# Wooden storage chest

**Who it is for**
- Mail-order buyers who keep blankets and spare bedding at the foot of a bed, and want somewhere to sit while dressing.
- It should have a traditional country look. Fittings may be on show.

**Volume**
- 600 a year.

**Size and mass**
- Holds at least 85 litres.
- Shut, no more than 950 mm long and 480 mm deep over every fitting.
- Lid surface 380 to 480 mm above the ground, for sitting.
- No more than 18 kg empty.

**Loads**
- Contents: 30 kg.
- Two people carry it full, one at each end.
- An adult of 100 kg sits on the shut lid.
- Someone leans on the open lid: 100 N backward at its free edge.

**Lid**
- Opens at least 80 degrees with the chest's back against a wall, and stays open.
- Let go at any angle, it must not fall.
- Opening or closing takes no more than 20 N at the front edge.

**Locking**
- Takes the buyer's own padlock, with a 6 mm shackle.
- Locked, it withstands a 200 N upward pull at the middle of the lid's front edge.

**Children**
This is not a toy box, but a child may climb in. We borrow these points from the toy rules:
- At most 45 N at the middle of the lid opens it from inside.
- At least two air openings of 650 mm² each, 150 mm or more apart, which a wall behind the chest does not block.
- The fastening must never close by itself.

**Environment**
- Heated bedrooms, with 40 to 65 % relative humidity over the year.

**Open**
- Materials, processes and suppliers.

**Design reasoning**

**What the loads come to**

I allow 17 kg for the chest. Full, it weighs 47 kg, so each carrier lifts 47 × 9.81 / 2 = 231 N. The sitter puts about 1,000 N on the lid. The humidity range changes the wood's moisture by about 4 points. At 0.25 % per point, a pine board 400 mm wide then moves 4 mm across the grain. That movement decides most of the joints.

**Fitting bedding under a seat**

The lid is 800 × 400 mm, with its top 438 mm above the ground. The inside measures 732 × 349 × 385 mm, or 98 litres. Lid and walls are 18 mm edge-glued pine, a stock thickness. If the two ends alone bore the sitter, the lid would see 1,000 × 732 / 4 over a section of 21,600 mm³, or 8.5 MPa along the grain. That is low for pine, and front and back help too. Stock of 27 mm would add 11 litres of pine, about 5.6 kg, and break the 18 kg limit.

**Walls that swell together**

The grain runs level in all four walls, so they grow in height together and can be glued at the corners. Upright grain in the ends would hold still while front and back moved 4 mm, and the joints would crack. Front and back overlap the ends, with four 8 × 30 mm beech dowels at each corner.

A solid pine floor 363 mm wide would move 3.6 mm, but the grooves leave only 2 mm in all. The floor is therefore 12 mm plywood, glued into grooves in the four walls. The grooves run out at the ends of front and back, where the 80 mm plinth hides them. The plinth also keeps the back at least 15 mm off a wall, so the two 30 mm vents (707 mm² each) stay open.

Two pine battens keep the lid flat. Each is fixed at its middle and slotted at its outer screws, so the lid can still move.

**A lid that neither drops nor traps**

The lid with its fittings weighs about 3.5 kg. Its middle lies 199 mm from the hinge axis, so it closes with 6.8 N m. Friction stays alone would have to hold all of that. Lifting would then take 13.6 N m, which is 34 N at the edge and 68 N from inside, both over the limits. Plain gas springs can't match the weight at every angle, so the lid would drop near the rim and climb by itself higher up.

I combine the two: a pair of 40 N gas springs, each with a 20 N friction brake, one along each end. Shut, each pushes 48 N on a 57 mm lever. Together they bear 5.5 N m and brake 2.3. The hand lifts (6.8 + 2.3 − 5.5) / 0.399 = 9 N, and a child inside pushes 18 N. At 45 degrees the gas exceeds the weight by 1.3 N m and the brake holds 3.0, so the lid stays put. Above about 70 degrees it rises gently to the springs' end of stroke, at 88.6 degrees.

**Hinges for a chest against the wall**

A lid that overhung the back would need fixed hinge leaves stepped in under it to reach the back. This one stops 1 mm short of the back's face and turns on two strap hinges, whose pins lie just above its rear edge. Butt hinges would hide better, but they need mortises and lose the country look. The price of the straps is a gap of about 20 mm between the open lid and the back rim.

Leaning on the open lid loads the springs as stops: 100 × 399 / (2 × 51) = 390 N each. Each hinge takes about 400 N. Bending in a 12 mm wide knuckle of 2 mm sheet reaches about 180 MPa. Soft drawing sheet can yield from 140 MPa, so the sheet parts are S355.

The same push would tip an empty chest over backward. An angle of 2 mm sheet on each end therefore ties it to a wall or a bed frame, 400 mm above the ground. The angle's outer leg lies level with the rearmost fittings on the plinth and stands out beside the chest, where a screwdriver reaches it. The buyer picks 5 mm screws that suit the wall. Below them the pine moves 398 × 0.25 % × 4 = 4 mm in height over the year. In round holes the screws could leave the chest hanging with its rear pads off the floor, so each angle has an upright slot 14 mm long. A screw at its middle can move 4.5 mm either way. It goes in with a washer and stays just short of tight, so that the angle can slide; the instructions in the box must say so. Where a skirting board keeps the chest further off, a block of wood fills the gap. Rubber pads under the corners, 25 mm wide and 3 mm thick, are to keep the foot from sliding forward.

**A hasp that can't fasten itself**

A hasp and staple take any padlock. The staple's eye is 8 mm wide inside and leaves about 10 mm in front of the tongue, enough for a 6 mm shackle. The tongue steps in under the lid's overhang to reach the front.

On a loose pin, a raised tongue could drop over the staple with a child inside. A slotted spring pin, squeezed by the knuckles, adds friction. The tongue's own weight turns it with only 0.05 kg × 9.81 × 0.07 m = 0.03 N m. I expect about 0.5 N m of grip.

**Handles**

Cut hand holes could be as wide as a hand, but in a full chest the bedding would leave the fingers little room behind them. I use a fixed bow of 12 mm round bar at each end, welded into two feet that are bolted through the wall. It takes a whole hand, with 101 mm of straight grip and 40 mm behind it. With 62 and 22 mm the grip would be tight, and a full chest could slip from it. Taken as a simple beam between the feet, the bar sees 231 × 176 / 4 over 170 mm³, or 60 MPa, well within S235. The stand-off puts 231 / 2 × 45 = 5,200 N mm on each foot. Half of that bends the sheet on either side of the bar: 2,600 over 16 mm³, or about 160 MPa. Lock nuts and wide washers sit in recesses inside, so they don't snag the bedding.

**Making 600 a year**

Stamping dies don't pay at this number; even the handle feet come to only 2,400. Sheet parts are laser cut, curled or bent on a brake where they aren't flat, tumbled and powder coated. Hinge bores are 4.5 mm for a 4 mm pin, which leaves room for the coat. The hasp's knuckles are masked, as the coat would spoil the pin's grip.

Panels are sized, grooved and drilled on a router, with the ends' dowel holes drilled in a jig. Pilots for the fittings stop 3 mm short of the far face. Plinth and battens are sawn from planed board. All the pine is stained and varnished.

Gas springs with their brackets, dowels, screws, bolts, nuts, washers, rivets, rubber pads and the spring pin are bought.

**Order of assembly**

1. Weld the bows to their feet and the staple to its plate, then coat them. Rivet the hinges and press in the hasp pin.
2. Dowel and glue the ends to the back, slide in the floor, and close the box with the front.
3. Glue on the plinth, screw it from inside, and add the corner brackets and the rubber pads.
4. Fit the handles, the springs' wall plates, the wall brackets and the staple.
5. Fit battens and spring brackets under the lid. Lay it on the rim and screw on hinges and hasp.
6. Raise the lid until the balls are 306 mm apart, and snap on the springs.

**Check against the brief**

- Capacity: met, 98 litres against 85.
- Length and depth: met, 872 mm of 950 over the handles and 433 mm of 480 from hasp to wall brackets.
- Seat height: met, 438 mm, between 380 and 480.
- Mass: about 16.5 kg of the 18 allowed (25.5 litres of pine at 0.5 kg, 2.2 kg of plywood, 1.6 kg of fittings), but not yet sure. Pine varies, and above (18 − 3.8) / 25.5 = 0.56 kg per litre the chest is too heavy. The panels must be ordered below that density, and the first chests weighed.
- Contents: met by calculation, as the floor sees under 1 MPa and plywood bears over 10.
- Carrying: met by calculation, with room for a whole hand, 60 MPa in the bows and about 160 MPa in their feet. The plug welds between bows and feet see 5,200 over 113 mm³, or 46 MPa, and are to be tested.
- Sitter: met along the grain by calculation, at 8.5 MPa against 18 for pine of grade C18. The lid also bends across its grain between front and back, where pine is far weaker; that is to be tested.
- Leaning on the open lid: the hinges' sheet holds by calculation; springs, their brackets and all screws in the wood are to be tested at about 400 N. An empty chest that stands unfixed and clear of a wall misses the target: the 13 kg below the lid hold it down only to 13 × 9.81 × 0.204 / 0.84 = 31 N, and then it tips back. So the two wall brackets must be screwed to the wall or to a bed frame that reaches as high, and unscrewed from it before a move. Together they take (100 − 31) × 0.84 / 0.4 = 145 N, which bends their sheet to about 84 MPa. That is 45 N more than the push, so the chest's foot would slide forward where friction is under 45 / (16.5 × 9.81) = 0.28: the rubber pads are to be tested on a smooth floor.
- Opening against a wall: met, 88.6 degrees where 80 are asked.
- Lid not falling, 20 N by hand, 45 N from inside: 9 N to lift, 14 N to close and 18 N from inside, all on specified spring forces. To be tested on a sample pair. Opening from inside is missed while the tongue lies over the staple, as it holds the lid even without a padlock. A spring behind the tongue must push it clear of the staple whenever no padlock holds it; its force has to be worked out against the pin's grip.
- Padlock: met, with an eye 8 mm wide for the 6 mm shackle.
- Locked pull: the tongue sees about 155 MPa, within S355; the staple's plug welds and the screws in the wood are to be tested.
- Air openings: met, two of 707 mm² (least 650) with 170 mm between them (least 150).
- Fastening not closing by itself: to be tested, as the pin's grip is an estimate.

Weak spots, all of them still open:
- The gap behind the open lid can pinch fingers as it shuts. With a lockable hasp as well, this must not be sold as a toy box. Flexible strips must cover the gap inside and behind; their fit round the hinges has to be tried, and whether the inner one, slack as the lid shuts, keeps itself and fingers out of the gap.
- The hasp's knuckle stands 8.5 mm above the lid at the front middle, so a sitter will prefer one side. The hasp plate must be bent down over the lid's front edge, to bring the knuckle below the seat.

I have yet to put the tongue's spring, the strips and the lower knuckle into the model that follows. All three hold up its release.

design.py (build123d, millimetres) builds the pieces and their assembly, and ends with product, the parts list, where each made piece names the folder of its shop programs. Its other words: bodies: what moves as one, the first standing still; joins: how the copies of a body hold; joints: a tree, each at 0 in the pose drawn; after: joints that move first; holds_by: the pair that keeps a setting, or hand, or load; flexible: thin and springy; stops: copies that meet at the end of a range; loops: pins that close a linkage; order: each copy with the way it comes from, and how far; show: about six seconds of the product at work; carries: the load of its use; yearly: how many are made in a year; spec: the ratings, loads, sizes and flows of such a product.

FILE: design.py
"""Pine storage chest with black iron hinges, hasp, handles and corner brackets."""
from math import acos, atan2, degrees, radians, tan

from build123d import *


# Carcase
LID_L, LID_D, HEIGHT = 800, 400, 435
PANEL = 18
OVERHANG = 16  # at the front and the ends
LID_GAP = 1  # the lid ends short of the back's face, clear of the hinge leaves
EASE = 2  # radius of the exposed edges
PLINTH_H, PLINTH_T = 80, 15
BODY_L, BODY_D, WALL_H = LID_L - 2 * OVERHANG, LID_D - OVERHANG + LID_GAP, HEIGHT - PANEL
INNER_L, INNER_D, PLINTH_L = BODY_L - 2 * PANEL, BODY_D - 2 * PANEL, BODY_L + 2 * PLINTH_T
FLOOR_Z, FLOOR_T, FLOOR_IN = 20, 12, 7  # the floor is glued in a groove of the four walls
FLOOR_L, FLOOR_D = INNER_L + 2 * FLOOR_IN, INNER_D + 2 * FLOOR_IN
GROOVE_W, GROOVE_DEEP = FLOOR_T + 0.4, FLOOR_IN + 1
BATTEN_L, BATTEN_W = 320, 40  # they keep the lid flat
PAD_D, PAD_T = 25, 3  # rubber pads under the corners; HEIGHT is without them
PADS = [(x * (BODY_L / 2 - 1), y * (BODY_D / 2 - 1)) for y in (-1, 1) for x in (-1, 1)]
VENT_D, VENTS = 30, [(x, 360) for x in (-100, 100)]  # in the back, over the 650 mm2 each of EN 71-1

# Joints in the wood
DOWEL_D, DOWEL_L, DOWEL_IN = 8, 30, 12  # DOWEL_IN of it stands in the front or back
FACE_BORE, EDGE_BORE = DOWEL_IN + 1, DOWEL_L - DOWEL_IN + 1  # with room for glue
DOWEL_ZS = [52 + 110 * i for i in range(4)]
DOWELS = [(s * (INNER_L + PANEL) / 2, z) for s in (1, -1) for z in DOWEL_ZS]
EDGE_DOWELS = [Pos(s * INNER_D / 2, z, -PANEL / 2) * Rot(0, s * 90, 0) for s in (1, -1) for z in DOWEL_ZS]
PILOT_D, PILOT_DEEP, CLEAR_D, SINK_D = 2.5, 15, 4.5, 8
RECESS_D = 14  # for knuckles and nuts
LONG_XS, SHORT_XS = (-300, -100, 100, 300), (-110, 110)  # plinth screws along a wall
PLINTH_Z, PLINTH_PILOT = 62, 12  # their height, and their depth in the plinth
BATTEN_SCREWS = [(x, BATTEN_W / 2) for x in (0, -130, 130)]
BATTEN_SLIP, BATTEN_SLOT = 4, 5  # the outer two stand in slots, so that the lid can swell

# Ironwork. An outline is the right half of a plate: (half width, distance along it, corner radius).
SHEET, BEND_R, STRAP_W, SCREW_HOLE = 2, 2, 26, 4
HALF = STRAP_W / 2
PIN_D = 4
BORE_R = PIN_D / 2 + 0.25  # with room for the powder coat
KNUCKLE_R, CURL = BORE_R + SHEET, 295
KNUCKLE_W, KNUCKLE_GAP = 12, 0.8  # the middle knuckle and the play beside it
FORK_W, SHOULDER = KNUCKLE_W + 2 * KNUCKLE_GAP, KNUCKLE_R + KNUCKLE_GAP
PLUG_IN = 1  # staple and bows stand so deep in their plates; a flush plug weld fills the rest from behind

# Hinges
HINGE_XS, HINGE_Y = (-272, 272), LID_D + LID_GAP - BORE_R  # on the lid, y runs from its front edge
AXIS_Y, AXIS_Z = BODY_D / 2 - BORE_R, HEIGHT + KNUCKLE_R
STRAP = [(HALF, 0, 0), (HALF, 90, 200), (10.5, 147, 4), (8, 153, 2), (12, 157, 2), (12, 168, 10), (6, 193, 3)]
STRAP_SCREWS, STRAP_SLIP = (23, 47, 160), 1.5  # the far one stands in a short slot
LEAF = [(HALF, 0, 0), (HALF, 75, 20), (8, 88, 2), (12, 92, 2), (12, 101, 10), (4, 120, 3)]
LEAF_SCREWS = [(0, -s) for s in (42, 70, 98)]
RELIEF_DEEP, RELIEFS = 1, [(x, HINGE_Y) for x in HINGE_XS]  # under the fixed knuckles

# Hasp
HASP_Y = -8  # its pin, ahead of the lid; the tongue hangs behind the pin
# The knuckles squeeze a slotted spring pin, whose grip keeps the tongue where it is put: it can't drop over the staple.
SPRING_PIN_D, SPRING_PIN_WALL, SPRING_PIN_SLIT = 2 * BORE_R + 0.3, 0.5, 1.2
HASP_PLATE, HASP_SCREWS = [(HALF, 0, 0), (HALF, 39, 3)], [(x, -24) for x in (-7, 7)]
STEP_DROP, STEP_IN = 32, 15  # the tongue steps in under the overhang
TONGUE_L = 128
TONGUE = [(HALF, STEP_DROP + BEND_R, 0), (HALF, 66, 200), (9.5, 104, 100), (9.5, TONGUE_L, 5)]
SLOT_AT, SLOT_L, SLOT_W = 111, 27, 7
HASP_SHUT = -degrees((OVERHANG - HASP_Y - KNUCKLE_R - STEP_IN - SHEET) / TONGUE_L)  # its tip on the staple plate
HASP_OPEN = 278.5  # folded back onto its screw heads, its tip just over the lid
STAPLE_Z = 325
STAPLE_D, STAPLE_R, STAPLE_LEG = 4, 6, 10  # the eye takes a 6 mm padlock shackle
STAPLE_PLATE = [(10, -10.5, 3), (15.5, -7, 3), (15.5, 10, 1), (13.5, 11.5, 1), (15, 22, 8), (7, 41, 1.5)]
STAPLE_SCREWS, FLUSH_D = [(0, -19), (0, -34)], 7  # a pan head, and a flush head in the tip

# Handles
HANDLE_Z, FOOT_XS = 295, (-88, 88)
BOW_D, BOW_R, BOW_REACH = 12, 16, 49  # room for a whole hand
BOW_BEND, BOW_RISE = 60, 25  # the legs are splayed, and the bow leans upward
BOW_PLAY = 0.3  # of a leg in its foot's slot
FOOT_W, FOOT_H, FOOT_R, FOOT_BOLTS = 24, 45, 3, [(0, y) for y in (-16, 16)]
HANDLE_BOLTS = [(x, HANDLE_Z + y) for x in FOOT_XS for _, y in FOOT_BOLTS]
NUT_DEEP, WIDE_T = 7, 1  # their lock nuts are sunk into the wall, on ISO 7093 washers

# Corner brackets
BRACKET = [(HALF, 0, 0), (HALF, 16, 20), (8, 27, 1.5), (13, 30, 1.5), (13, 37, 4), (2.5, 55, 1.5)]
BRACKET_SCREW, BRACKET_Z = 36, PLINTH_H / 2
LONG_BRACKET_SCREWS, SHORT_BRACKET_SCREWS = (
    [(s * (length / 2 + PLINTH_T - BEND_R - BRACKET_SCREW), BRACKET_Z) for s in (-1, 1)] for length in (BODY_L, BODY_D))

# Wall brackets: an angle on each end ties the chest to a wall or a bed frame behind it
WALL_GAP, WALL_BRACKET_Z = 20, 398  # from the back to the wall, clear of the fittings on the plinth
WALL_BEND = BODY_D / 2 + WALL_GAP - SHEET - BEND_R
SIDE_LEG, SIDE_SCREWS = [(HALF, 0, 0), (HALF, 80, 6)], (44, 70)
WALL_LEG = [(HALF, 0, 0), (HALF, 28, 6)]
WALL_SLOT_AT, WALL_SLOT_L, WALL_SLOT_W = 17, 14, 5.5  # upright, so that the walls can swell past the buyer's 5 mm screw

# Lid support: a bought friction gas spring lies along each end, rod down, snapped onto the ball studs of its two brackets.
GAS_ROD, GAS_TUBE, GAS_STROKE, GAS_LONG = 6, 15, 120, 306  # series 6/15
GAS_BORE, PISTON_L, GAS_SHORT = 13, 8, GAS_LONG - GAS_STROKE
BALL_D, BALL_H, SOCKET_D, SOCKET_L = 10, 11, 16, 18  # DIN 71803 ball stud and its socket
BARB = 0.3
BALL_OFF, EAR_H = 17, 18  # a ball's middle from the end wall and from the lid
LID_BALL, WALL_BALL = Vector(253, KNUCKLE_R + PANEL + EAR_H), Vector(52, 54)  # ahead of the hinge axis and below it
SPREAD = degrees(acos((LID_BALL.length**2 + WALL_BALL.length**2 - GAS_LONG**2) / (2 * LID_BALL.length * WALL_BALL.length)))
LID_OPEN = SPREAD - LID_BALL.get_angle(WALL_BALL)  # 88.6 degrees
EAR_AT = EAR_H - SHEET - BEND_R
FLANGE_W, FLANGE_OUT, FLANGE_XS = 60, 8, (-22, 22)  # the bracket under the lid and its screws
EAR = [(FLANGE_W / 2, 0, 0), (FLANGE_W / 2, 5, 2), (8, EAR_AT + 10, 8)]
FLANGE = [(FLANGE_W / 2, 0, 0), (FLANGE_W / 2, 2 * FLANGE_OUT, 4)]
SCREW_OFF = BALL_OFF - BALL_H + BEND_R + FLANGE_OUT
PLATE_D, BOSS_D = 40, 18  # the plate on the end wall
PLATE_SCREWS = [Vector(0, -14).rotate(Axis.Z, angle) for angle in (0, 120, 240)]

# Pilot holes for the fittings
STRAP_PILOTS = [(x, HINGE_Y - s) for x in HINGE_XS for s in STRAP_SCREWS]
HASP_PILOTS = [(x, HASP_Y - y) for x, y in HASP_SCREWS]
LID_TOP_PILOTS = STRAP_PILOTS + HASP_PILOTS
LID_BATTEN_PILOTS = [(x, OVERHANG + BODY_D / 2 + y) for x in HINGE_XS for y, _ in BATTEN_SCREWS]
LID_STAY_PILOTS = [(s * (INNER_L / 2 - SCREW_OFF), HINGE_Y - LID_BALL.X + y) for s in (1, -1) for y in FLANGE_XS]
FRONT_PILOTS = [(x, STAPLE_Z + y) for x, y in STAPLE_SCREWS]
BACK_PILOTS = [(x, AXIS_Z + y) for x in HINGE_XS for _, y in LEAF_SCREWS]
RIGHT_PILOTS, LEFT_PILOTS = (
    [(s * (AXIS_Y - WALL_BALL.X) + at.X, AXIS_Z - WALL_BALL.Y + at.Y) for at in PLATE_SCREWS] for s in (1, -1))
RIGHT_OUTER, LEFT_OUTER = ([(s * (WALL_BEND - at), WALL_BRACKET_Z) for at in SIDE_SCREWS] for s in (1, -1))


def row(xs, y):
    return [(x, y) for x in xs]


def over(points, height=0):
    """Places that face up, at the given height."""
    return [Pos(x, y, height) for x, y in points]


def under(points, depth):
    """Places that face down, so far below z = 0."""
    return [Pos(x, y, -depth) * Rot(180, 0, 0) for x, y in points]


# Wood: the grain runs along x, the lower or front edge is y = 0, and the outer face is z = 0.
BOARD = (Align.CENTER, Align.MIN, Align.MAX)


def make_lid():
    with BuildPart() as lid:
        Box(LID_L, LID_D, PANEL, align=BOARD)
        fillet(lid.edges(), EASE)
        with Locations(*LID_TOP_PILOTS, *under(LID_BATTEN_PILOTS + LID_STAY_PILOTS, PANEL)):
            Hole(PILOT_D / 2, PILOT_DEEP)
        with Locations(*RELIEFS):
            Hole(RECESS_D / 2, RELIEF_DEEP)
    return lid.part


def wall(length, xs, ease_corners):
    """A wall with its eased rim, the floor's groove and the holes for the plinth."""
    with BuildPart() as panel:
        Box(length, WALL_H, PANEL, align=BOARD)
        rim = panel.edges().group_by(Axis.Y)[-1].filter_by(Axis.X)
        corners = panel.edges().group_by(Axis.Z)[-1].filter_by(Axis.Y)
        fillet(rim + corners if ease_corners else rim, EASE)
        with Locations((0, FLOOR_Z, GROOVE_DEEP - PANEL)):
            Box(length, GROOVE_W, GROOVE_DEEP, align=BOARD, mode=Mode.SUBTRACT)
        with Locations(*under(row(xs, PLINTH_Z), PANEL)):
            CounterSinkHole(CLEAR_D / 2, SINK_D / 2, counter_sink_angle=90)
    return panel.part


def long_wall(pilots):
    with BuildPart() as panel:
        add(wall(BODY_L, LONG_XS, ease_corners=True))
        with Locations(*under(DOWELS, PANEL)):
            Hole(DOWEL_D / 2, FACE_BORE)
        with Locations(*pilots):
            Hole(PILOT_D / 2, PILOT_DEEP)
    return panel.part


def make_front():
    return long_wall(FRONT_PILOTS)


def make_back():
    with BuildPart() as back:
        add(long_wall(BACK_PILOTS))
        with Locations(*VENTS):
            Hole(VENT_D / 2)
    return back.part


def end_wall(pilots, outer_pilots):
    with BuildPart() as panel:
        add(wall(INNER_D, SHORT_XS, ease_corners=False))
        with Locations(*EDGE_DOWELS):
            Hole(DOWEL_D / 2, EDGE_BORE)
        with Locations(*HANDLE_BOLTS):
            Hole(CLEAR_D / 2)
        with Locations(*under(HANDLE_BOLTS, PANEL)):
            Hole(RECESS_D / 2, NUT_DEEP)
        with Locations(*outer_pilots, *under(pilots, PANEL)):
            Hole(PILOT_D / 2, PILOT_DEEP)
    return panel.part


def make_right_end():
    return end_wall(RIGHT_PILOTS, RIGHT_OUTER)


def make_left_end():
    return end_wall(LEFT_PILOTS, LEFT_OUTER)


def plinth(length, xs, bracket_screws, ease_corners):
    with BuildPart() as board:
        Box(length, PLINTH_H, PLINTH_T, align=BOARD)
        outer = board.edges().group_by(Axis.Z)[-1]
        fillet(outer if ease_corners else outer.filter_by(Axis.X), EASE)
        with Locations(*bracket_screws, *under(row(xs, PLINTH_Z), PLINTH_T)):
            Hole(PILOT_D / 2, PLINTH_PILOT)
    return board.part


def make_long_plinth():
    return plinth(PLINTH_L, LONG_XS, LONG_BRACKET_SCREWS, ease_corners=True)


def make_short_plinth():
    return plinth(BODY_D, SHORT_XS, SHORT_BRACKET_SCREWS, ease_corners=False)


def make_floor():
    with BuildPart() as floor:
        Box(FLOOR_L, FLOOR_D, FLOOR_T, align=BOARD)
    return floor.part


def make_batten():
    with BuildPart() as batten:
        Box(BATTEN_L, BATTEN_W, PANEL, align=BOARD)
        fillet(batten.edges().group_by(Axis.Z)[-1], EASE)
        with BuildSketch():
            with Locations(BATTEN_SCREWS[0]):
                Circle(CLEAR_D / 2)
            with Locations(*BATTEN_SCREWS[1:]):
                SlotCenterToCenter(BATTEN_SLIP, BATTEN_SLOT)
        extrude(amount=-PANEL, mode=Mode.SUBTRACT)
    return batten.part


# Bent sheet: the first bend or the knuckle lies round the x axis, and the leaf runs from under it toward -y.
def outline(half, holes=(), diameter=SCREW_HOLE):
    """A symmetric plate with rounded corners and round holes."""
    with BuildSketch() as plate:
        Polygon(*[(-x, -s) for x, s, _ in half], *[(x, -s) for x, s, _ in reversed(half)], align=None)
        for _, s, radius in half:
            if radius:
                fillet(plate.vertices().filter_by_position(Axis.Y, -s - 0.001, -s + 0.001), radius)
        for hole in holes:
            with Locations(hole):
                Circle(diameter / 2, mode=Mode.SUBTRACT)
    return plate.sketch


def bend(width, radius=BEND_R, angle=90):
    with BuildPart() as arc:
        with BuildSketch(Plane.XZ), Locations((0, -radius - SHEET / 2)):
            Rectangle(width, SHEET)
        revolve(axis=Axis.X, revolution_arc=angle)
    return arc.part


def hinge_leaf(plate, forked):
    """A plate that is curled round the pin: two outer knuckles if forked, or else the middle one."""
    with BuildPart() as leaf:
        extrude(Pos(0, 0, -KNUCKLE_R) * plate, SHEET)
        add(bend(STRAP_W, BORE_R, CURL))
        with Locations(*row([0] if forked else [(KNUCKLE_W + FORK_W) / 2 * s for s in (-1, 1)], 0)):
            Box(FORK_W, 2 * SHOULDER, 2 * SHOULDER, mode=Mode.SUBTRACT)
    return leaf.part


def angle_bracket(first, second, width):
    with BuildPart() as bracket:
        extrude(Pos(0, 0, -BEND_R) * first, -SHEET)
        add(bend(width))
        extrude(Rot(90, 0, 180) * Pos(0, 0, -BEND_R) * second, -SHEET)
    return bracket.part


def make_hinge_strap():
    *near, far = [(0, -s) for s in STRAP_SCREWS]
    with BuildSketch() as plate:
        add(outline(STRAP, near))
        with Locations(far):
            SlotCenterToCenter(STRAP_SLIP, SCREW_HOLE, rotation=90, mode=Mode.SUBTRACT)
    return hinge_leaf(plate.sketch, forked=True)


def make_hinge_leaf():
    return hinge_leaf(outline(LEAF, LEAF_SCREWS), forked=False)


def make_hasp_plate():
    with BuildPart() as plate:
        add(hinge_leaf(outline(HASP_PLATE), forked=False))
        with Locations(*over(HASP_SCREWS, -BORE_R)):
            CounterSinkHole(CLEAR_D / 2, FLUSH_D / 2, counter_sink_angle=90)
    return plate.part


def make_hasp_tongue():
    drop, turn = STEP_DROP - SHEET - BEND_R, SHEET + 2 * BEND_R
    with BuildPart() as tongue:
        add(hinge_leaf(outline([(HALF, 0, 0), (HALF, drop, 0)]), forked=True))
        with Locations((0, -drop, -KNUCKLE_R - BEND_R)):
            add(Rot(180, 0, 0) * bend(STRAP_W))
            with Locations((0, -BEND_R - SHEET / 2, (turn - STEP_IN) / 2)):
                Box(STRAP_W, SHEET, STEP_IN - turn)
            add(Pos(0, -turn, turn - STEP_IN) * bend(STRAP_W))
        with BuildSketch(Plane.XY.offset(-STEP_IN - KNUCKLE_R)):
            add(outline(TONGUE))
            with Locations((0, -SLOT_AT)):
                SlotOverall(SLOT_L, SLOT_W, rotation=90, mode=Mode.SUBTRACT)
        extrude(amount=SHEET)
    return tongue.part


def make_corner_bracket():
    leg = outline(BRACKET, [(0, -BRACKET_SCREW)])
    return angle_bracket(leg, leg, STRAP_W)


def make_wall_bracket():
    side = outline(SIDE_LEG, [(0, -s) for s in SIDE_SCREWS])
    with BuildSketch() as rear:
        add(outline(WALL_LEG))
        with Locations((0, -WALL_SLOT_AT)):
            SlotOverall(WALL_SLOT_L, WALL_SLOT_W, mode=Mode.SUBTRACT)
    return angle_bracket(side, rear.sketch, STRAP_W)


# Flat sheet and wire: the face toward the wood is z = 0.
def make_staple_plate():
    with BuildPart() as plate:
        extrude(outline(STAPLE_PLATE, STAPLE_SCREWS[:1]), SHEET)
        with Locations((0, STAPLE_R), (0, -STAPLE_R)):
            Hole(STAPLE_D / 2 + 0.1)
        with Locations(*over(STAPLE_SCREWS[1:], SHEET)):
            CounterSinkHole(CLEAR_D / 2, FLUSH_D / 2, counter_sink_angle=90)
    return plate.part


def make_staple():
    with BuildPart() as staple:
        with BuildLine(Plane.YZ):
            Line((-STAPLE_R, 0), (-STAPLE_R, STAPLE_LEG))
            CenterArc((0, STAPLE_LEG), STAPLE_R, 0, 180)
            Line((STAPLE_R, STAPLE_LEG), (STAPLE_R, 0))
        with BuildSketch(), Locations((0, -STAPLE_R)):
            Circle(STAPLE_D / 2)
        sweep()
    return staple.part


def bow_path():
    """The middle of the bar, which runs a little past each foot before its ends are faced."""
    run = 1 / tan(radians(BOW_BEND))
    end, corner = FOOT_XS[1] + BOW_D / 2 * run, FOOT_XS[1] - BOW_REACH * run
    with BuildLine(Plane.XZ.rotated((-BOW_RISE, 0, 0))) as path:
        FilletPolyline((-end, -BOW_D / 2), (-corner, BOW_REACH), (corner, BOW_REACH), (end, -BOW_D / 2), radius=BOW_R)
    return Pos(0, 0, PLUG_IN / 2) * path.wire()


def make_handle_bow():
    path = bow_path()
    with BuildPart() as bow:
        with BuildSketch(Plane(path @ 0, z_dir=path % 0)):
            Circle(BOW_D / 2)
        sweep(path=path)
        split(bisect_by=Plane.XY)
    return bow.part


def make_handle_foot():
    """Its slot takes the bow's slanted leg; for the other leg it is turned over."""
    leg = bow_path() % 0
    length = BOW_D / leg.Z + PLUG_IN * tan(acos(leg.Z))
    with BuildPart() as foot:
        with BuildSketch():
            RectangleRounded(FOOT_W, FOOT_H, FOOT_R)
            SlotOverall(length + BOW_PLAY, BOW_D + BOW_PLAY, rotation=degrees(atan2(leg.Y, leg.X)), mode=Mode.SUBTRACT)
        extrude(amount=SHEET)
        with Locations(*FOOT_BOLTS):
            Hole(CLEAR_D / 2)
    return foot.part


# Standard parts
STANDING, HANGING = (Align.CENTER, Align.CENTER, Align.MIN), (Align.CENTER, Align.CENTER, Align.MAX)


def turned(*profile):
    """A round part from its half section, as (radius, z)."""
    with BuildPart() as part:
        with BuildSketch(Plane.XZ):
            Polygon(*profile, align=None)
        revolve(axis=Axis.Z)
    return part.part


def dome(d, height):
    with BuildPart() as head:
        with BuildSketch(Plane.XZ):
            Ellipse(d / 2, height)
            Rectangle(d, height, align=Align.MIN, mode=Mode.INTERSECT)
        revolve(axis=Axis.Z)
    return head.part


def cross_recess(d, top):
    with BuildPart() as recess:
        with Locations((0, 0, top)):
            for angle in (0, 90):
                Box(d, d / 4, d, rotation=(0, 0, angle))
            Cone(d / 5, 0.49 * d, d / 2, align=HANGING, mode=Mode.INTERSECT)
    return recess.part


def make_wood_screw(d, length, raised=0):
    with BuildPart() as screw:
        add(turned((0, 0), (0, -length), (d / 2, 1.2 * d - length), (d / 2, -d / 2), (d, 0)))
        if raised:
            add(dome(2 * d, raised))
        add(cross_recess(d, raised), mode=Mode.SUBTRACT)
    return screw.part

def make_pan_screw(d, length):
    r, top = 0.95 * d, 0.8 * d
    with BuildPart() as screw:
        add(turned((0, top), (0, -length), (d / 2, 0.8 * d - length), (d / 2, 0), (r, 0), (r, top)))
        fillet(screw.edges().filter_by(GeomType.CIRCLE).sort_by(Axis.Z)[-1], 0.4 * d)
        add(cross_recess(d, top), mode=Mode.SUBTRACT)
    return screw.part


def make_button_bolt(d, length, head, key):
    with BuildPart() as bolt:
        add(dome(head, 0.55 * d))
        Cylinder(d / 2, length, align=HANGING)
        with BuildSketch(Plane.XY.offset(d / 6)):
            RegularPolygon(key / 2, 6, major_radius=False)
        extrude(amount=d, mode=Mode.SUBTRACT)
    return bolt.part


def make_nut(d, flats, height, collar):
    with BuildPart() as nut:
        with BuildSketch():
            RegularPolygon(flats / 2, 6, major_radius=False)
        extrude(amount=height)
        Cylinder(0.47 * flats, collar, align=STANDING)
        Hole(d / 2)
    return nut.part


def make_washer(bore, outside, thick):
    return turned((bore / 2, 0), (outside / 2, 0), (outside / 2, thick), (bore / 2, thick))


def make_rivet(d, grip):
    with BuildPart() as rivet:
        Cylinder(d / 2, grip, align=HANGING)
        with Locations((0, 0), *under([(0, 0)], grip)):
            add(dome(1.75 * d, 0.6 * d))
    return rivet.part


def make_hasp_pin():
    with BuildPart() as pin:
        Cylinder(SPRING_PIN_D / 2, STRAP_W)
        chamfer(pin.edges().filter_by(GeomType.CIRCLE), 0.3)
        Hole(SPRING_PIN_D / 2 - SPRING_PIN_WALL)
        with Locations((0, SPRING_PIN_D / 2)):
            Box(SPRING_PIN_SLIT, SPRING_PIN_D, STRAP_W, mode=Mode.SUBTRACT)
    return pin.part


def make_dowel():
    with BuildPart() as dowel:
        Cylinder(DOWEL_D / 2 - 0.04, DOWEL_L, align=STANDING)
        chamfer(dowel.edges().filter_by(GeomType.CIRCLE), 1)
    return dowel.part


def make_rubber_pad():
    with BuildPart() as pad:
        Cylinder(PAD_D / 2, PAD_T, align=HANGING)
    return pad.part


def ball_stud():
    with BuildPart() as stud:
        Sphere(BALL_D / 2)
        Cone(BALL_D / 2, BALL_D / 5, BALL_H, align=HANGING)
    return stud.part


def make_stay_bracket():
    flange = outline(FLANGE, row(FLANGE_XS, -FLANGE_OUT))
    with BuildPart() as bracket:
        add(Pos(0, EAR_AT, BEND_R - BALL_H) * angle_bracket(outline(EAR), flange, FLANGE_W))
        add(ball_stud())
    return bracket.part


def make_stay_plate():
    with BuildPart() as plate:
        with Locations((0, 0, -BALL_OFF)):
            Cylinder(PLATE_D / 2, SHEET, align=STANDING)
            Cylinder(BOSS_D / 2, BALL_OFF - BALL_H, align=STANDING)
        add(ball_stud())
        with Locations(*PLATE_SCREWS):
            Hole(SCREW_HOLE / 2)
    return plate.part

def gas_half(*profile):
    """A half of the gas spring, as (distance from its ball, radius), with the socket that snaps over the ball."""
    root = (BALL_D + SOCKET_D) / 4
    with BuildPart() as half:
        with BuildSketch(Plane.YZ):
            Circle(SOCKET_D / 2)
            Circle(BALL_D / 2 + 0.05, mode=Mode.SUBTRACT)
            Rectangle(BALL_D - 2 * BARB, SOCKET_D, align=(Align.CENTER, Align.MAX), mode=Mode.SUBTRACT)
            with Locations((0, -BALL_D / 2)):
                Rectangle(SOCKET_D, SOCKET_D, align=Align.MIN, mode=Mode.INTERSECT)
        revolve(axis=Axis.Z)
        with BuildSketch():
            Polygon((root, 0), (root, SOCKET_D / 4), (SOCKET_L, SOCKET_D / 4), *profile, align=None)
        revolve(axis=Axis.X)
    return half.part


def make_gas_spring_tube():
    end, guide, bottom = GAS_SHORT - SOCKET_L, GAS_LONG / 2, SOCKET_L + GAS_ROD
    return gas_half((SOCKET_L, GAS_TUBE / 2), (end, GAS_TUBE / 2), (end, GAS_ROD / 2 + 0.05), (guide, GAS_ROD / 2 + 0.05),
                    (guide, GAS_BORE / 2 + 0.05), (bottom, GAS_BORE / 2 + 0.05), (bottom, 0))


def make_gas_spring_rod():
    piston = GAS_LONG / 2
    return gas_half((SOCKET_L, GAS_ROD / 2), (piston, GAS_ROD / 2), (piston, GAS_BORE / 2),
                    (piston + PISTON_L, GAS_BORE / 2), (piston + PISTON_L, 0))


# Places. On a wall, x runs along it, y up from its lower edge and z out of its outer face; on a ball, z points inward.
FRONT, BACK = SIDES = [Rot(0, 0, a) * Pos(0, -BODY_D / 2, PAD_T) * Rot(90, 0, 0) for a in (0, 180)]
RIGHT, LEFT = ENDS = [Rot(0, 0, a) * Pos(0, -BODY_L / 2, PAD_T) * Rot(90, 0, 0) for a in (90, 270)]
WALLS = [(FRONT, LONG_XS), (BACK, LONG_XS), (RIGHT, SHORT_XS), (LEFT, SHORT_XS)]
FLOOR = Pos(0, -FLOOR_D / 2, PAD_T + FLOOR_Z + FLOOR_T)
LID = Pos(0, -BODY_D / 2 - OVERHANG, PAD_T + HEIGHT)
BATTENS = [Pos(x - BATTEN_W / 2, 0, PAD_T + WALL_H - PANEL) * Rot(180, 0, -90) for x in HINGE_XS]
HINGES = [LID * Pos(x, HINGE_Y, KNUCKLE_R) for x in HINGE_XS]
HASP = LID * Pos(0, HASP_Y, KNUCKLE_R)
CORNERS = [side * Pos(length / 2 + PLINTH_T - BEND_R, BRACKET_Z, PLINTH_T - BEND_R) * Rot(180, 0, -90)
           for sides, length in [(SIDES, BODY_L), (ENDS, BODY_D)] for side in sides]
CORNER_SCREWS = [side * at for sides, screws in [(SIDES, LONG_BRACKET_SCREWS), (ENDS, SHORT_BRACKET_SCREWS)]
                 for side in sides for at in over(screws, PLINTH_T + SHEET)]
FEET = [Pos(FOOT_XS[0], HANDLE_Z), Pos(FOOT_XS[1], HANDLE_Z, SHEET) * Rot(0, 180, 0)]
WALL_BRACKETS = [end * Pos(s * WALL_BEND, WALL_BRACKET_Z, SHEET + BEND_R) * Rot(0, 0, -90 * s) for end, s in zip(ENDS, (1, -1))]
LID_BALLS, WALL_BALLS = ([end * Pos(s * (AXIS_Y - ball.X), AXIS_Z - ball.Y, -PANEL - BALL_OFF) * Rot(0, 180, 0)
                          for end, s in zip(ENDS, (1, -1))] for ball in (LID_BALL, WALL_BALL))
GAS_SPAN = WALL_BALLS[0].position - LID_BALLS[0].position
GAS_TRAVEL = GAS_LONG - GAS_SPAN.length  # from the shut lid to the open one

if __name__ == "__main__":
    long_plinth, short_plinth, batten = make_long_plinth(), make_short_plinth(), make_batten()
    strap, leaf, bracket = make_hinge_strap(), make_hinge_leaf(), make_corner_bracket()
    bow, foot = make_handle_bow(), make_handle_foot()
    wall_bracket, pad = make_wall_bracket(), make_rubber_pad()
    stay_bracket, stay_plate, tube, rod = make_stay_bracket(), make_stay_plate(), make_gas_spring_tube(), make_gas_spring_rod()
    dowel, pin = make_dowel(), make_rivet(PIN_D, STRAP_W)
    screw_30, raised_16 = make_wood_screw(4, 30), make_wood_screw(3.5, 16, raised=0.8)
    pan_13, pan_16, pan_32 = make_pan_screw(3.5, 13), make_pan_screw(3.5, 16), make_pan_screw(4, 32)
    bolt, lock_nut, wide = make_button_bolt(4, 20, 7.6, 2.5), make_nut(4, 7, 3.2, 5), make_washer(4.3, 12, WIDE_T)
    assembly = Compound(children=[
        FRONT * make_front(),  # Front-1
        BACK * make_back(),  # Back-1
        RIGHT * make_right_end(),  # Right end-1
        LEFT * make_left_end(),  # Left end-1
        *[side * at * dowel for side in SIDES for at in under(DOWELS, PANEL - DOWEL_IN)],  # Dowel
        *[side * Pos(0, 0, PLINTH_T) * long_plinth for side in SIDES],  # Long plinth
        *[end * Pos(0, 0, PLINTH_T) * short_plinth for end in ENDS],  # Short plinth
        *[side * at * screw_30 for side, xs in WALLS for at in under(row(xs, PLINTH_Z), PANEL)],  # Plinth screw
        FLOOR * make_floor(),  # Floor-1
        *[corner * bracket for corner in CORNERS],  # Corner bracket
        *[at * pan_13 for at in CORNER_SCREWS],  # Bracket screw
        *[at * pad for at in over(PADS, PAD_T)],  # Rubber pad
        *[at * wall_bracket for at in WALL_BRACKETS],  # Wall bracket
        *[end * at * pan_16 for end, screws in zip(ENDS, (RIGHT_OUTER, LEFT_OUTER)) for at in over(screws, SHEET)],  # Wall bracket screw
        *[end * Pos(0, HANDLE_Z, SHEET - PLUG_IN) * bow for end in ENDS],  # Handle bow
        *[end * at * foot for end in ENDS for at in FEET],  # Handle foot
        *[end * at * bolt for end in ENDS for at in over(HANDLE_BOLTS, SHEET)],  # Handle bolt
        *[end * at * wide for end in ENDS for at in under(HANDLE_BOLTS, PANEL - NUT_DEEP)],  # Handle washer
        *[end * at * lock_nut for end in ENDS for at in under(HANDLE_BOLTS, PANEL - NUT_DEEP + WIDE_T)],  # Handle nut
        LID * make_lid(),  # Lid-1
        *[place * batten for place in BATTENS],  # Batten
        *[place * at * wide for place in BATTENS for at in over(BATTEN_SCREWS)],  # Batten washer
        *[place * at * pan_32 for place in BATTENS for at in over(BATTEN_SCREWS, WIDE_T)],  # Batten screw
        *[hinge * strap for hinge in HINGES],  # Hinge strap
        *[hinge * Rot(90, 0, 0) * leaf for hinge in HINGES],  # Hinge leaf
        *[hinge * Pos(HALF, 0) * Rot(0, 90, 0) * pin for hinge in HINGES],  # Pin
        *[LID * at * pan_16 for at in over(STRAP_PILOTS, SHEET)],  # Lid screw
        *[BACK * at * pan_16 for at in over(BACK_PILOTS, SHEET)],  # Back screw
        HASP * Rot(0, 0, 180) * make_hasp_plate(),  # Hasp plate-1
        *[LID * at * raised_16 for at in over(HASP_PILOTS, SHEET)],  # Hasp screw
        HASP * Rot(90, 0, 0) * make_hasp_tongue(),  # Hasp tongue-1
        HASP * Rot(0, 90, 0) * make_hasp_pin(),  # Hasp pin-1
        FRONT * Pos(0, STAPLE_Z) * make_staple_plate(),  # Staple plate-1
        FRONT * Pos(0, STAPLE_Z, SHEET - PLUG_IN) * make_staple(),  # Staple-1
        FRONT * Pos(*FRONT_PILOTS[0], SHEET) * pan_16,  # Staple screw-1
        FRONT * Pos(*FRONT_PILOTS[1], SHEET) * make_wood_screw(3.5, 16),  # Flush screw-1
        *[at * stay_plate for at in WALL_BALLS],  # Stay plate
        *[at * stay_bracket for at in LID_BALLS],  # Stay bracket
        *[ball * Pos(at.X, at.Y, SHEET - BALL_OFF) * pan_16 for ball in WALL_BALLS for at in PLATE_SCREWS],  # Stay screw
        *[LID * at * pan_16 for at in under(LID_STAY_PILOTS, PANEL + SHEET)],  # Stay screw
        *[Plane(at.position, GAS_SPAN, at.z_axis.direction).location * tube for at in LID_BALLS],  # Gas spring tube
        *[Plane(at.position, -GAS_SPAN, at.z_axis.direction).location * rod for at in WALL_BALLS],  # Gas spring rod
    ])

X, Y, Z = Vector(1, 0, 0), Vector(0, 1, 0), Vector(0, 0, 1)
# Each wall: its copy, the way it faces, its plinth, and the first and last of their screws.
WALL_SETS = [("Front-1", -Y, "Long plinth-1", (1, 4)), ("Back-1", Y, "Long plinth-2", (5, 8)),
             ("Right end-1", X, "Short plinth-1", (9, 10)), ("Left end-1", -X, "Short plinth-2", (11, 12))]
# Each corner: its two walls, and the first and last of its dowels.
CORNER_SETS = [("Front-1", "Right end-1", (1, 4)), ("Front-1", "Left end-1", (5, 8)),
               ("Back-1", "Left end-1", (9, 12)), ("Back-1", "Right end-1", (13, 16))]


def copies(name, first, last):
    return [f"{name}-{i}" for i in range(first, last + 1)]


def made(material, finish, *names):
    return {name: {"folder": name.lower().replace(" ", "_"), "material": material, "finish": finish} for name in names}


def bought(size, finish, *names):
    return {name: {"bought": size, "finish": finish} for name in names}


def steel_part(title, finish, grams):
    return {"bought": title, "material": "steel", "finish": finish, "grams": grams}


def wood_screws(head, d, length, finish, *names, sunk=0):
    thread = {"male": True, "d": d, "pitch": -0.45 * d, "from": [0, 0, -sunk], "to": [0, 0, -length]}
    return {name: {**steel_part(f"{head} wood screw {d} x {length}", finish, round(length / 12)), "threads": [thread]} for name in names}


def put(names, way, travel=50):
    return {"put": [names] if isinstance(names, str) else names, "from": list(way), "travel": travel}


def group(name, first, *steps):
    return {"group": name, "steps": [{"put": [first] if isinstance(first, str) else first}, *steps]}


def fit_handle(i, out):
    fixings = [("Handle bolt", out), ("Handle washer", -out), ("Handle nut", -out)]
    return [group(f"handle {i}", f"Handle bow-{i}", put(copies("Handle foot", 2 * i - 1, 2 * i), -out)),
            put(f"@handle {i}", out), *[put(copies(name, 4 * i - 3, 4 * i), way) for name, way in fixings]]


def fit_hinge(i, out):
    return [group(f"hinge {i}", f"Hinge strap-{i}", put(f"Hinge leaf-{i}", Y), put(f"Pin-{i}", out)), put(f"@hinge {i}", Z, 150)]


GAS_SPRING = (f"gas spring {GAS_ROD}/{GAS_TUBE}, 40 N, with a friction brake of 20 N and end damping, "
              f"stroke {GAS_STROKE}, {GAS_LONG} between snap-on ball sockets")
product = {
    "name": "Pine storage chest",
    "yearly": 600,
    "pieces": {
        **made("pine", "#9a5620 stained pine", "Lid", "Front", "Back", "Right end", "Left end", "Long plinth", "Short plinth", "Batten"),
        **made("plywood", "plywood", "Floor"),
        **made("structural steel S355", "black paint", "Hinge strap", "Hinge leaf", "Hasp plate", "Hasp tongue", "Staple plate",
               "Corner bracket", "Wall bracket", "Handle foot"),  # S355MC sheet and powder coat
        **made("mild steel S235", "black paint", "Handle bow", "Staple"),  # powder coat
        "Dowel": {"bought": "fluted beech dowel 8 x 30", "material": "beech", "finish": "beech", "grams": 1},
        "Rubber pad": {"bought": f"self-adhesive rubber pad {PAD_D} x {PAD_T}", "material": "rubber", "finish": "rubber", "grams": 1.8},
        **bought("WOOD 4x30", "zinc steel", "Plinth screw"),
        **bought("WOOD 3.5x16", "blackened steel", "Flush screw"),
        **wood_screws("raised countersunk", 3.5, 16, "blackened steel", "Hasp screw", sunk=SHEET),
        **wood_screws("pan-head", 3.5, 13, "blackened steel", "Bracket screw"),
        **wood_screws("pan-head", 3.5, 16, "blackened steel", "Lid screw", "Back screw", "Staple screw", "Stay screw", "Wall bracket screw"),
        **wood_screws("pan-head", 4, 32, "zinc steel", "Batten screw"),
        **{name: steel_part("wide washer ISO 7093, 4.3 x 12 x 1", "zinc steel", 0.8) for name in ("Batten washer", "Handle washer")},
        **bought("ISO7380 M4x20", "blackened steel", "Handle bolt"),
        **bought("ISO10511 M4", "zinc steel", "Handle nut"),
        **bought(f"RIVET {PIN_D}x{STRAP_W}", "blackened steel", "Pin"),  # named by its grip: the shank is 32 long until its end is spun over
        "Hasp pin": {"bought": f"light slotted spring pin ISO 13337, {2 * BORE_R} x {STRAP_W}", "material": "spring steel",
                     "finish": "blackened steel", "grams": 1.3, "flexible": True},
        "Gas spring tube": steel_part(GAS_SPRING, "black paint", 70),
        "Gas spring rod": steel_part(GAS_SPRING, "chrome", 40),
        "Stay bracket": steel_part(f"gas spring angle bracket with riveted {BALL_D} mm ball stud", "zinc steel", 45),
        "Stay plate": steel_part(f"gas spring side bracket with riveted {BALL_D} mm ball stud", "zinc steel", 27),
    },
    "bodies": {
        "box": ["Front-1"],
        "lid": ["Lid-1", "Hasp plate-1", *copies("Hasp screw", 1, 2), *copies("Lid screw", 1, 6),
                *copies("Batten", 1, 2), *copies("Batten screw", 1, 6), *copies("Batten washer", 1, 6),
                *copies("Hinge strap", 1, 2), *copies("Pin", 1, 2), *copies("Stay bracket", 1, 2), *copies("Stay screw", 7, 10)],
        "tongue": ["Hasp tongue-1", "Hasp pin-1"],
        **{f"gas {half} {i}": [f"Gas spring {half}-{i}"] for i in (1, 2) for half in ("tube", "rod")},
    },
    "joins": [
        *[[side, end, "glue"] for side, end, _ in CORNER_SETS],
        *[[name, panel, "glue"] for *panels, dowels in CORNER_SETS for panel in panels for name in copies("Dowel", *dowels)],
        *[[name, panel, "glue"] for panel, _, board, _ in WALL_SETS for name in (board, "Floor-1")],
        *[[f"Rubber pad-{i}", f"Long plinth-{(i + 1) // 2}", "glue"] for i in range(1, 5)],
        *[[name, f"Handle bow-{i}", "weld"] for i in (1, 2) for name in copies("Handle foot", 2 * i - 1, 2 * i)],  # TIG plugs
        ["Staple-1", "Staple plate-1", "weld"],  # TIG plugs
        ["Hasp pin-1", "Hasp tongue-1", "press"],
        *[[f"Gas spring tube-{i}", f"Stay bracket-{i}", "snap"] for i in (1, 2)],  # the rods snap onto the stay plates in the same way
    ],
    "joints": [
        {"name": "lid", "type": "hinge", "on": "box", "moves": "lid", "at": HINGES[0].position, "axis": -X,
         "range": [0, LID_OPEN], "after": {"hasp": 90},
         "holds_by": ["Gas spring tube-1", "Gas spring rod-1"]},  # both gas springs hold it
        {"name": "hasp", "type": "hinge", "on": "lid", "moves": "tongue", "at": HASP.position, "axis": -X,
         "range": [HASP_SHUT, HASP_OPEN], "holds_by": ["Hasp pin-1", "Hasp plate-1"]},
        # The gas springs only follow the lid, through the loops, and swing in one plane on their balls
        *[{"name": f"gas eye {i}", "type": "hinge", "on": "lid", "moves": f"gas tube {i}", "at": at.position, "axis": X}
          for i, at in enumerate(LID_BALLS, 1)],
        *[{"name": f"gas stroke {i}", "type": "slide", "on": f"gas tube {i}", "moves": f"gas rod {i}", "at": at.position,
           "axis": GAS_SPAN.normalized(), "range": [0, GAS_TRAVEL], "after": {"hasp": 90},
           "holds_by": [f"Gas spring tube-{i}", f"Gas spring rod-{i}"]} for i, at in enumerate(LID_BALLS, 1)],
    ],
    "loops": [{"between": [f"gas rod {i}", "box"], "type": "ball", "at": at.position, "axis": X} for i, at in enumerate(WALL_BALLS, 1)],
    "stops": [{"joint": "lid", "at": 0, "between": ["Lid-1", "Front-1"]},
              *[{"joint": "lid", "at": LID_OPEN, "between": [f"Gas spring rod-{i}", f"Gas spring tube-{i}"]} for i in (1, 2)],
              {"joint": "hasp", "at": HASP_SHUT, "between": ["Hasp tongue-1", "Staple plate-1"]},
              *[{"joint": "hasp", "at": HASP_OPEN, "between": ["Hasp tongue-1", f"Hasp screw-{i}"]} for i in (1, 2)]],
    "order": [
        # Box, plinth and corner brackets
        {"put": ["Back-1"]}, put(copies("Dowel", 9, 16), -Y), put(["Right end-1", "Left end-1"], -Y),
        put("Floor-1", -Y, BODY_D), put(copies("Dowel", 1, 8), -Y), put("Front-1", -Y),
        *[put(board, out) for _, out, board, _ in WALL_SETS],
        *[put(copies("Plinth screw", *screws), -out) for _, out, _, screws in WALL_SETS],
        *[put(f"Corner bracket-{i}", out + Z.cross(out)) for i, (_, out, *_) in enumerate(WALL_SETS, 1)],
        *[put(copies("Bracket screw", 2 * i - 1, 2 * i), out) for i, (_, out, *_) in enumerate(WALL_SETS, 1)],
        put(copies("Rubber pad", 1, 4), -Z),
        # Fittings on the walls
        *fit_handle(1, X), put("Stay plate-1", -X), put(copies("Stay screw", 1, 3), -X),
        *fit_handle(2, -X), put("Stay plate-2", X), put(copies("Stay screw", 4, 6), X),
        put("Wall bracket-1", X), put(copies("Wall bracket screw", 1, 2), X),
        put("Wall bracket-2", -X), put(copies("Wall bracket screw", 3, 4), -X),
        group("staple", "Staple plate-1", put("Staple-1", -Y)), put("@staple", -Y), put(["Staple screw-1", "Flush screw-1"], -Y),
        # Lid, hinges and hasp
        group("top", "Lid-1", put(copies("Batten", 1, 2), -Z), put(copies("Batten washer", 1, 6), -Z), put(copies("Batten screw", 1, 6), -Z),
              put(copies("Stay bracket", 1, 2), -Z), put(copies("Stay screw", 7, 10), -Z)),
        put("@top", Z), *fit_hinge(1, X), *fit_hinge(2, -X),
        group("hasp", "Hasp plate-1", put("Hasp tongue-1", -Y), put("Hasp pin-1", X)),
        put("@hasp", -Y), put(copies("Hasp screw", 1, 2), Z), put(copies("Lid screw", 1, 6), Z), put(copies("Back screw", 1, 6), Y),
        # The lid is lifted until the balls lie a free gas spring's length apart, and the springs are snapped on
        *[put([f"Gas spring tube-{i}", f"Gas spring rod-{i}"], way, 25) for i, way in [(1, -X), (2, X)]],
    ],
    "show": [{"move": {joint: to}, "seconds": seconds} for joint, to, seconds in
             [("hasp", 90, 1), ("gas stroke 1", GAS_TRAVEL, 2), ("gas stroke 1", GAS_TRAVEL, 0.7), ("gas stroke 1", 0, 1.6), ("hasp", 0, 0.8)]],
    "carries": [{"on": ["Lid-1"], "newtons": 1000}, {"on": ["Floor-1"], "newtons": 300}],  # a sitter only while the lid is shut
    "spec": {"grams": 16500, "loads": [{"on": f"Handle bow-{i}", "newtons": 250, "way": Z} for i in (1, 2)]},
}
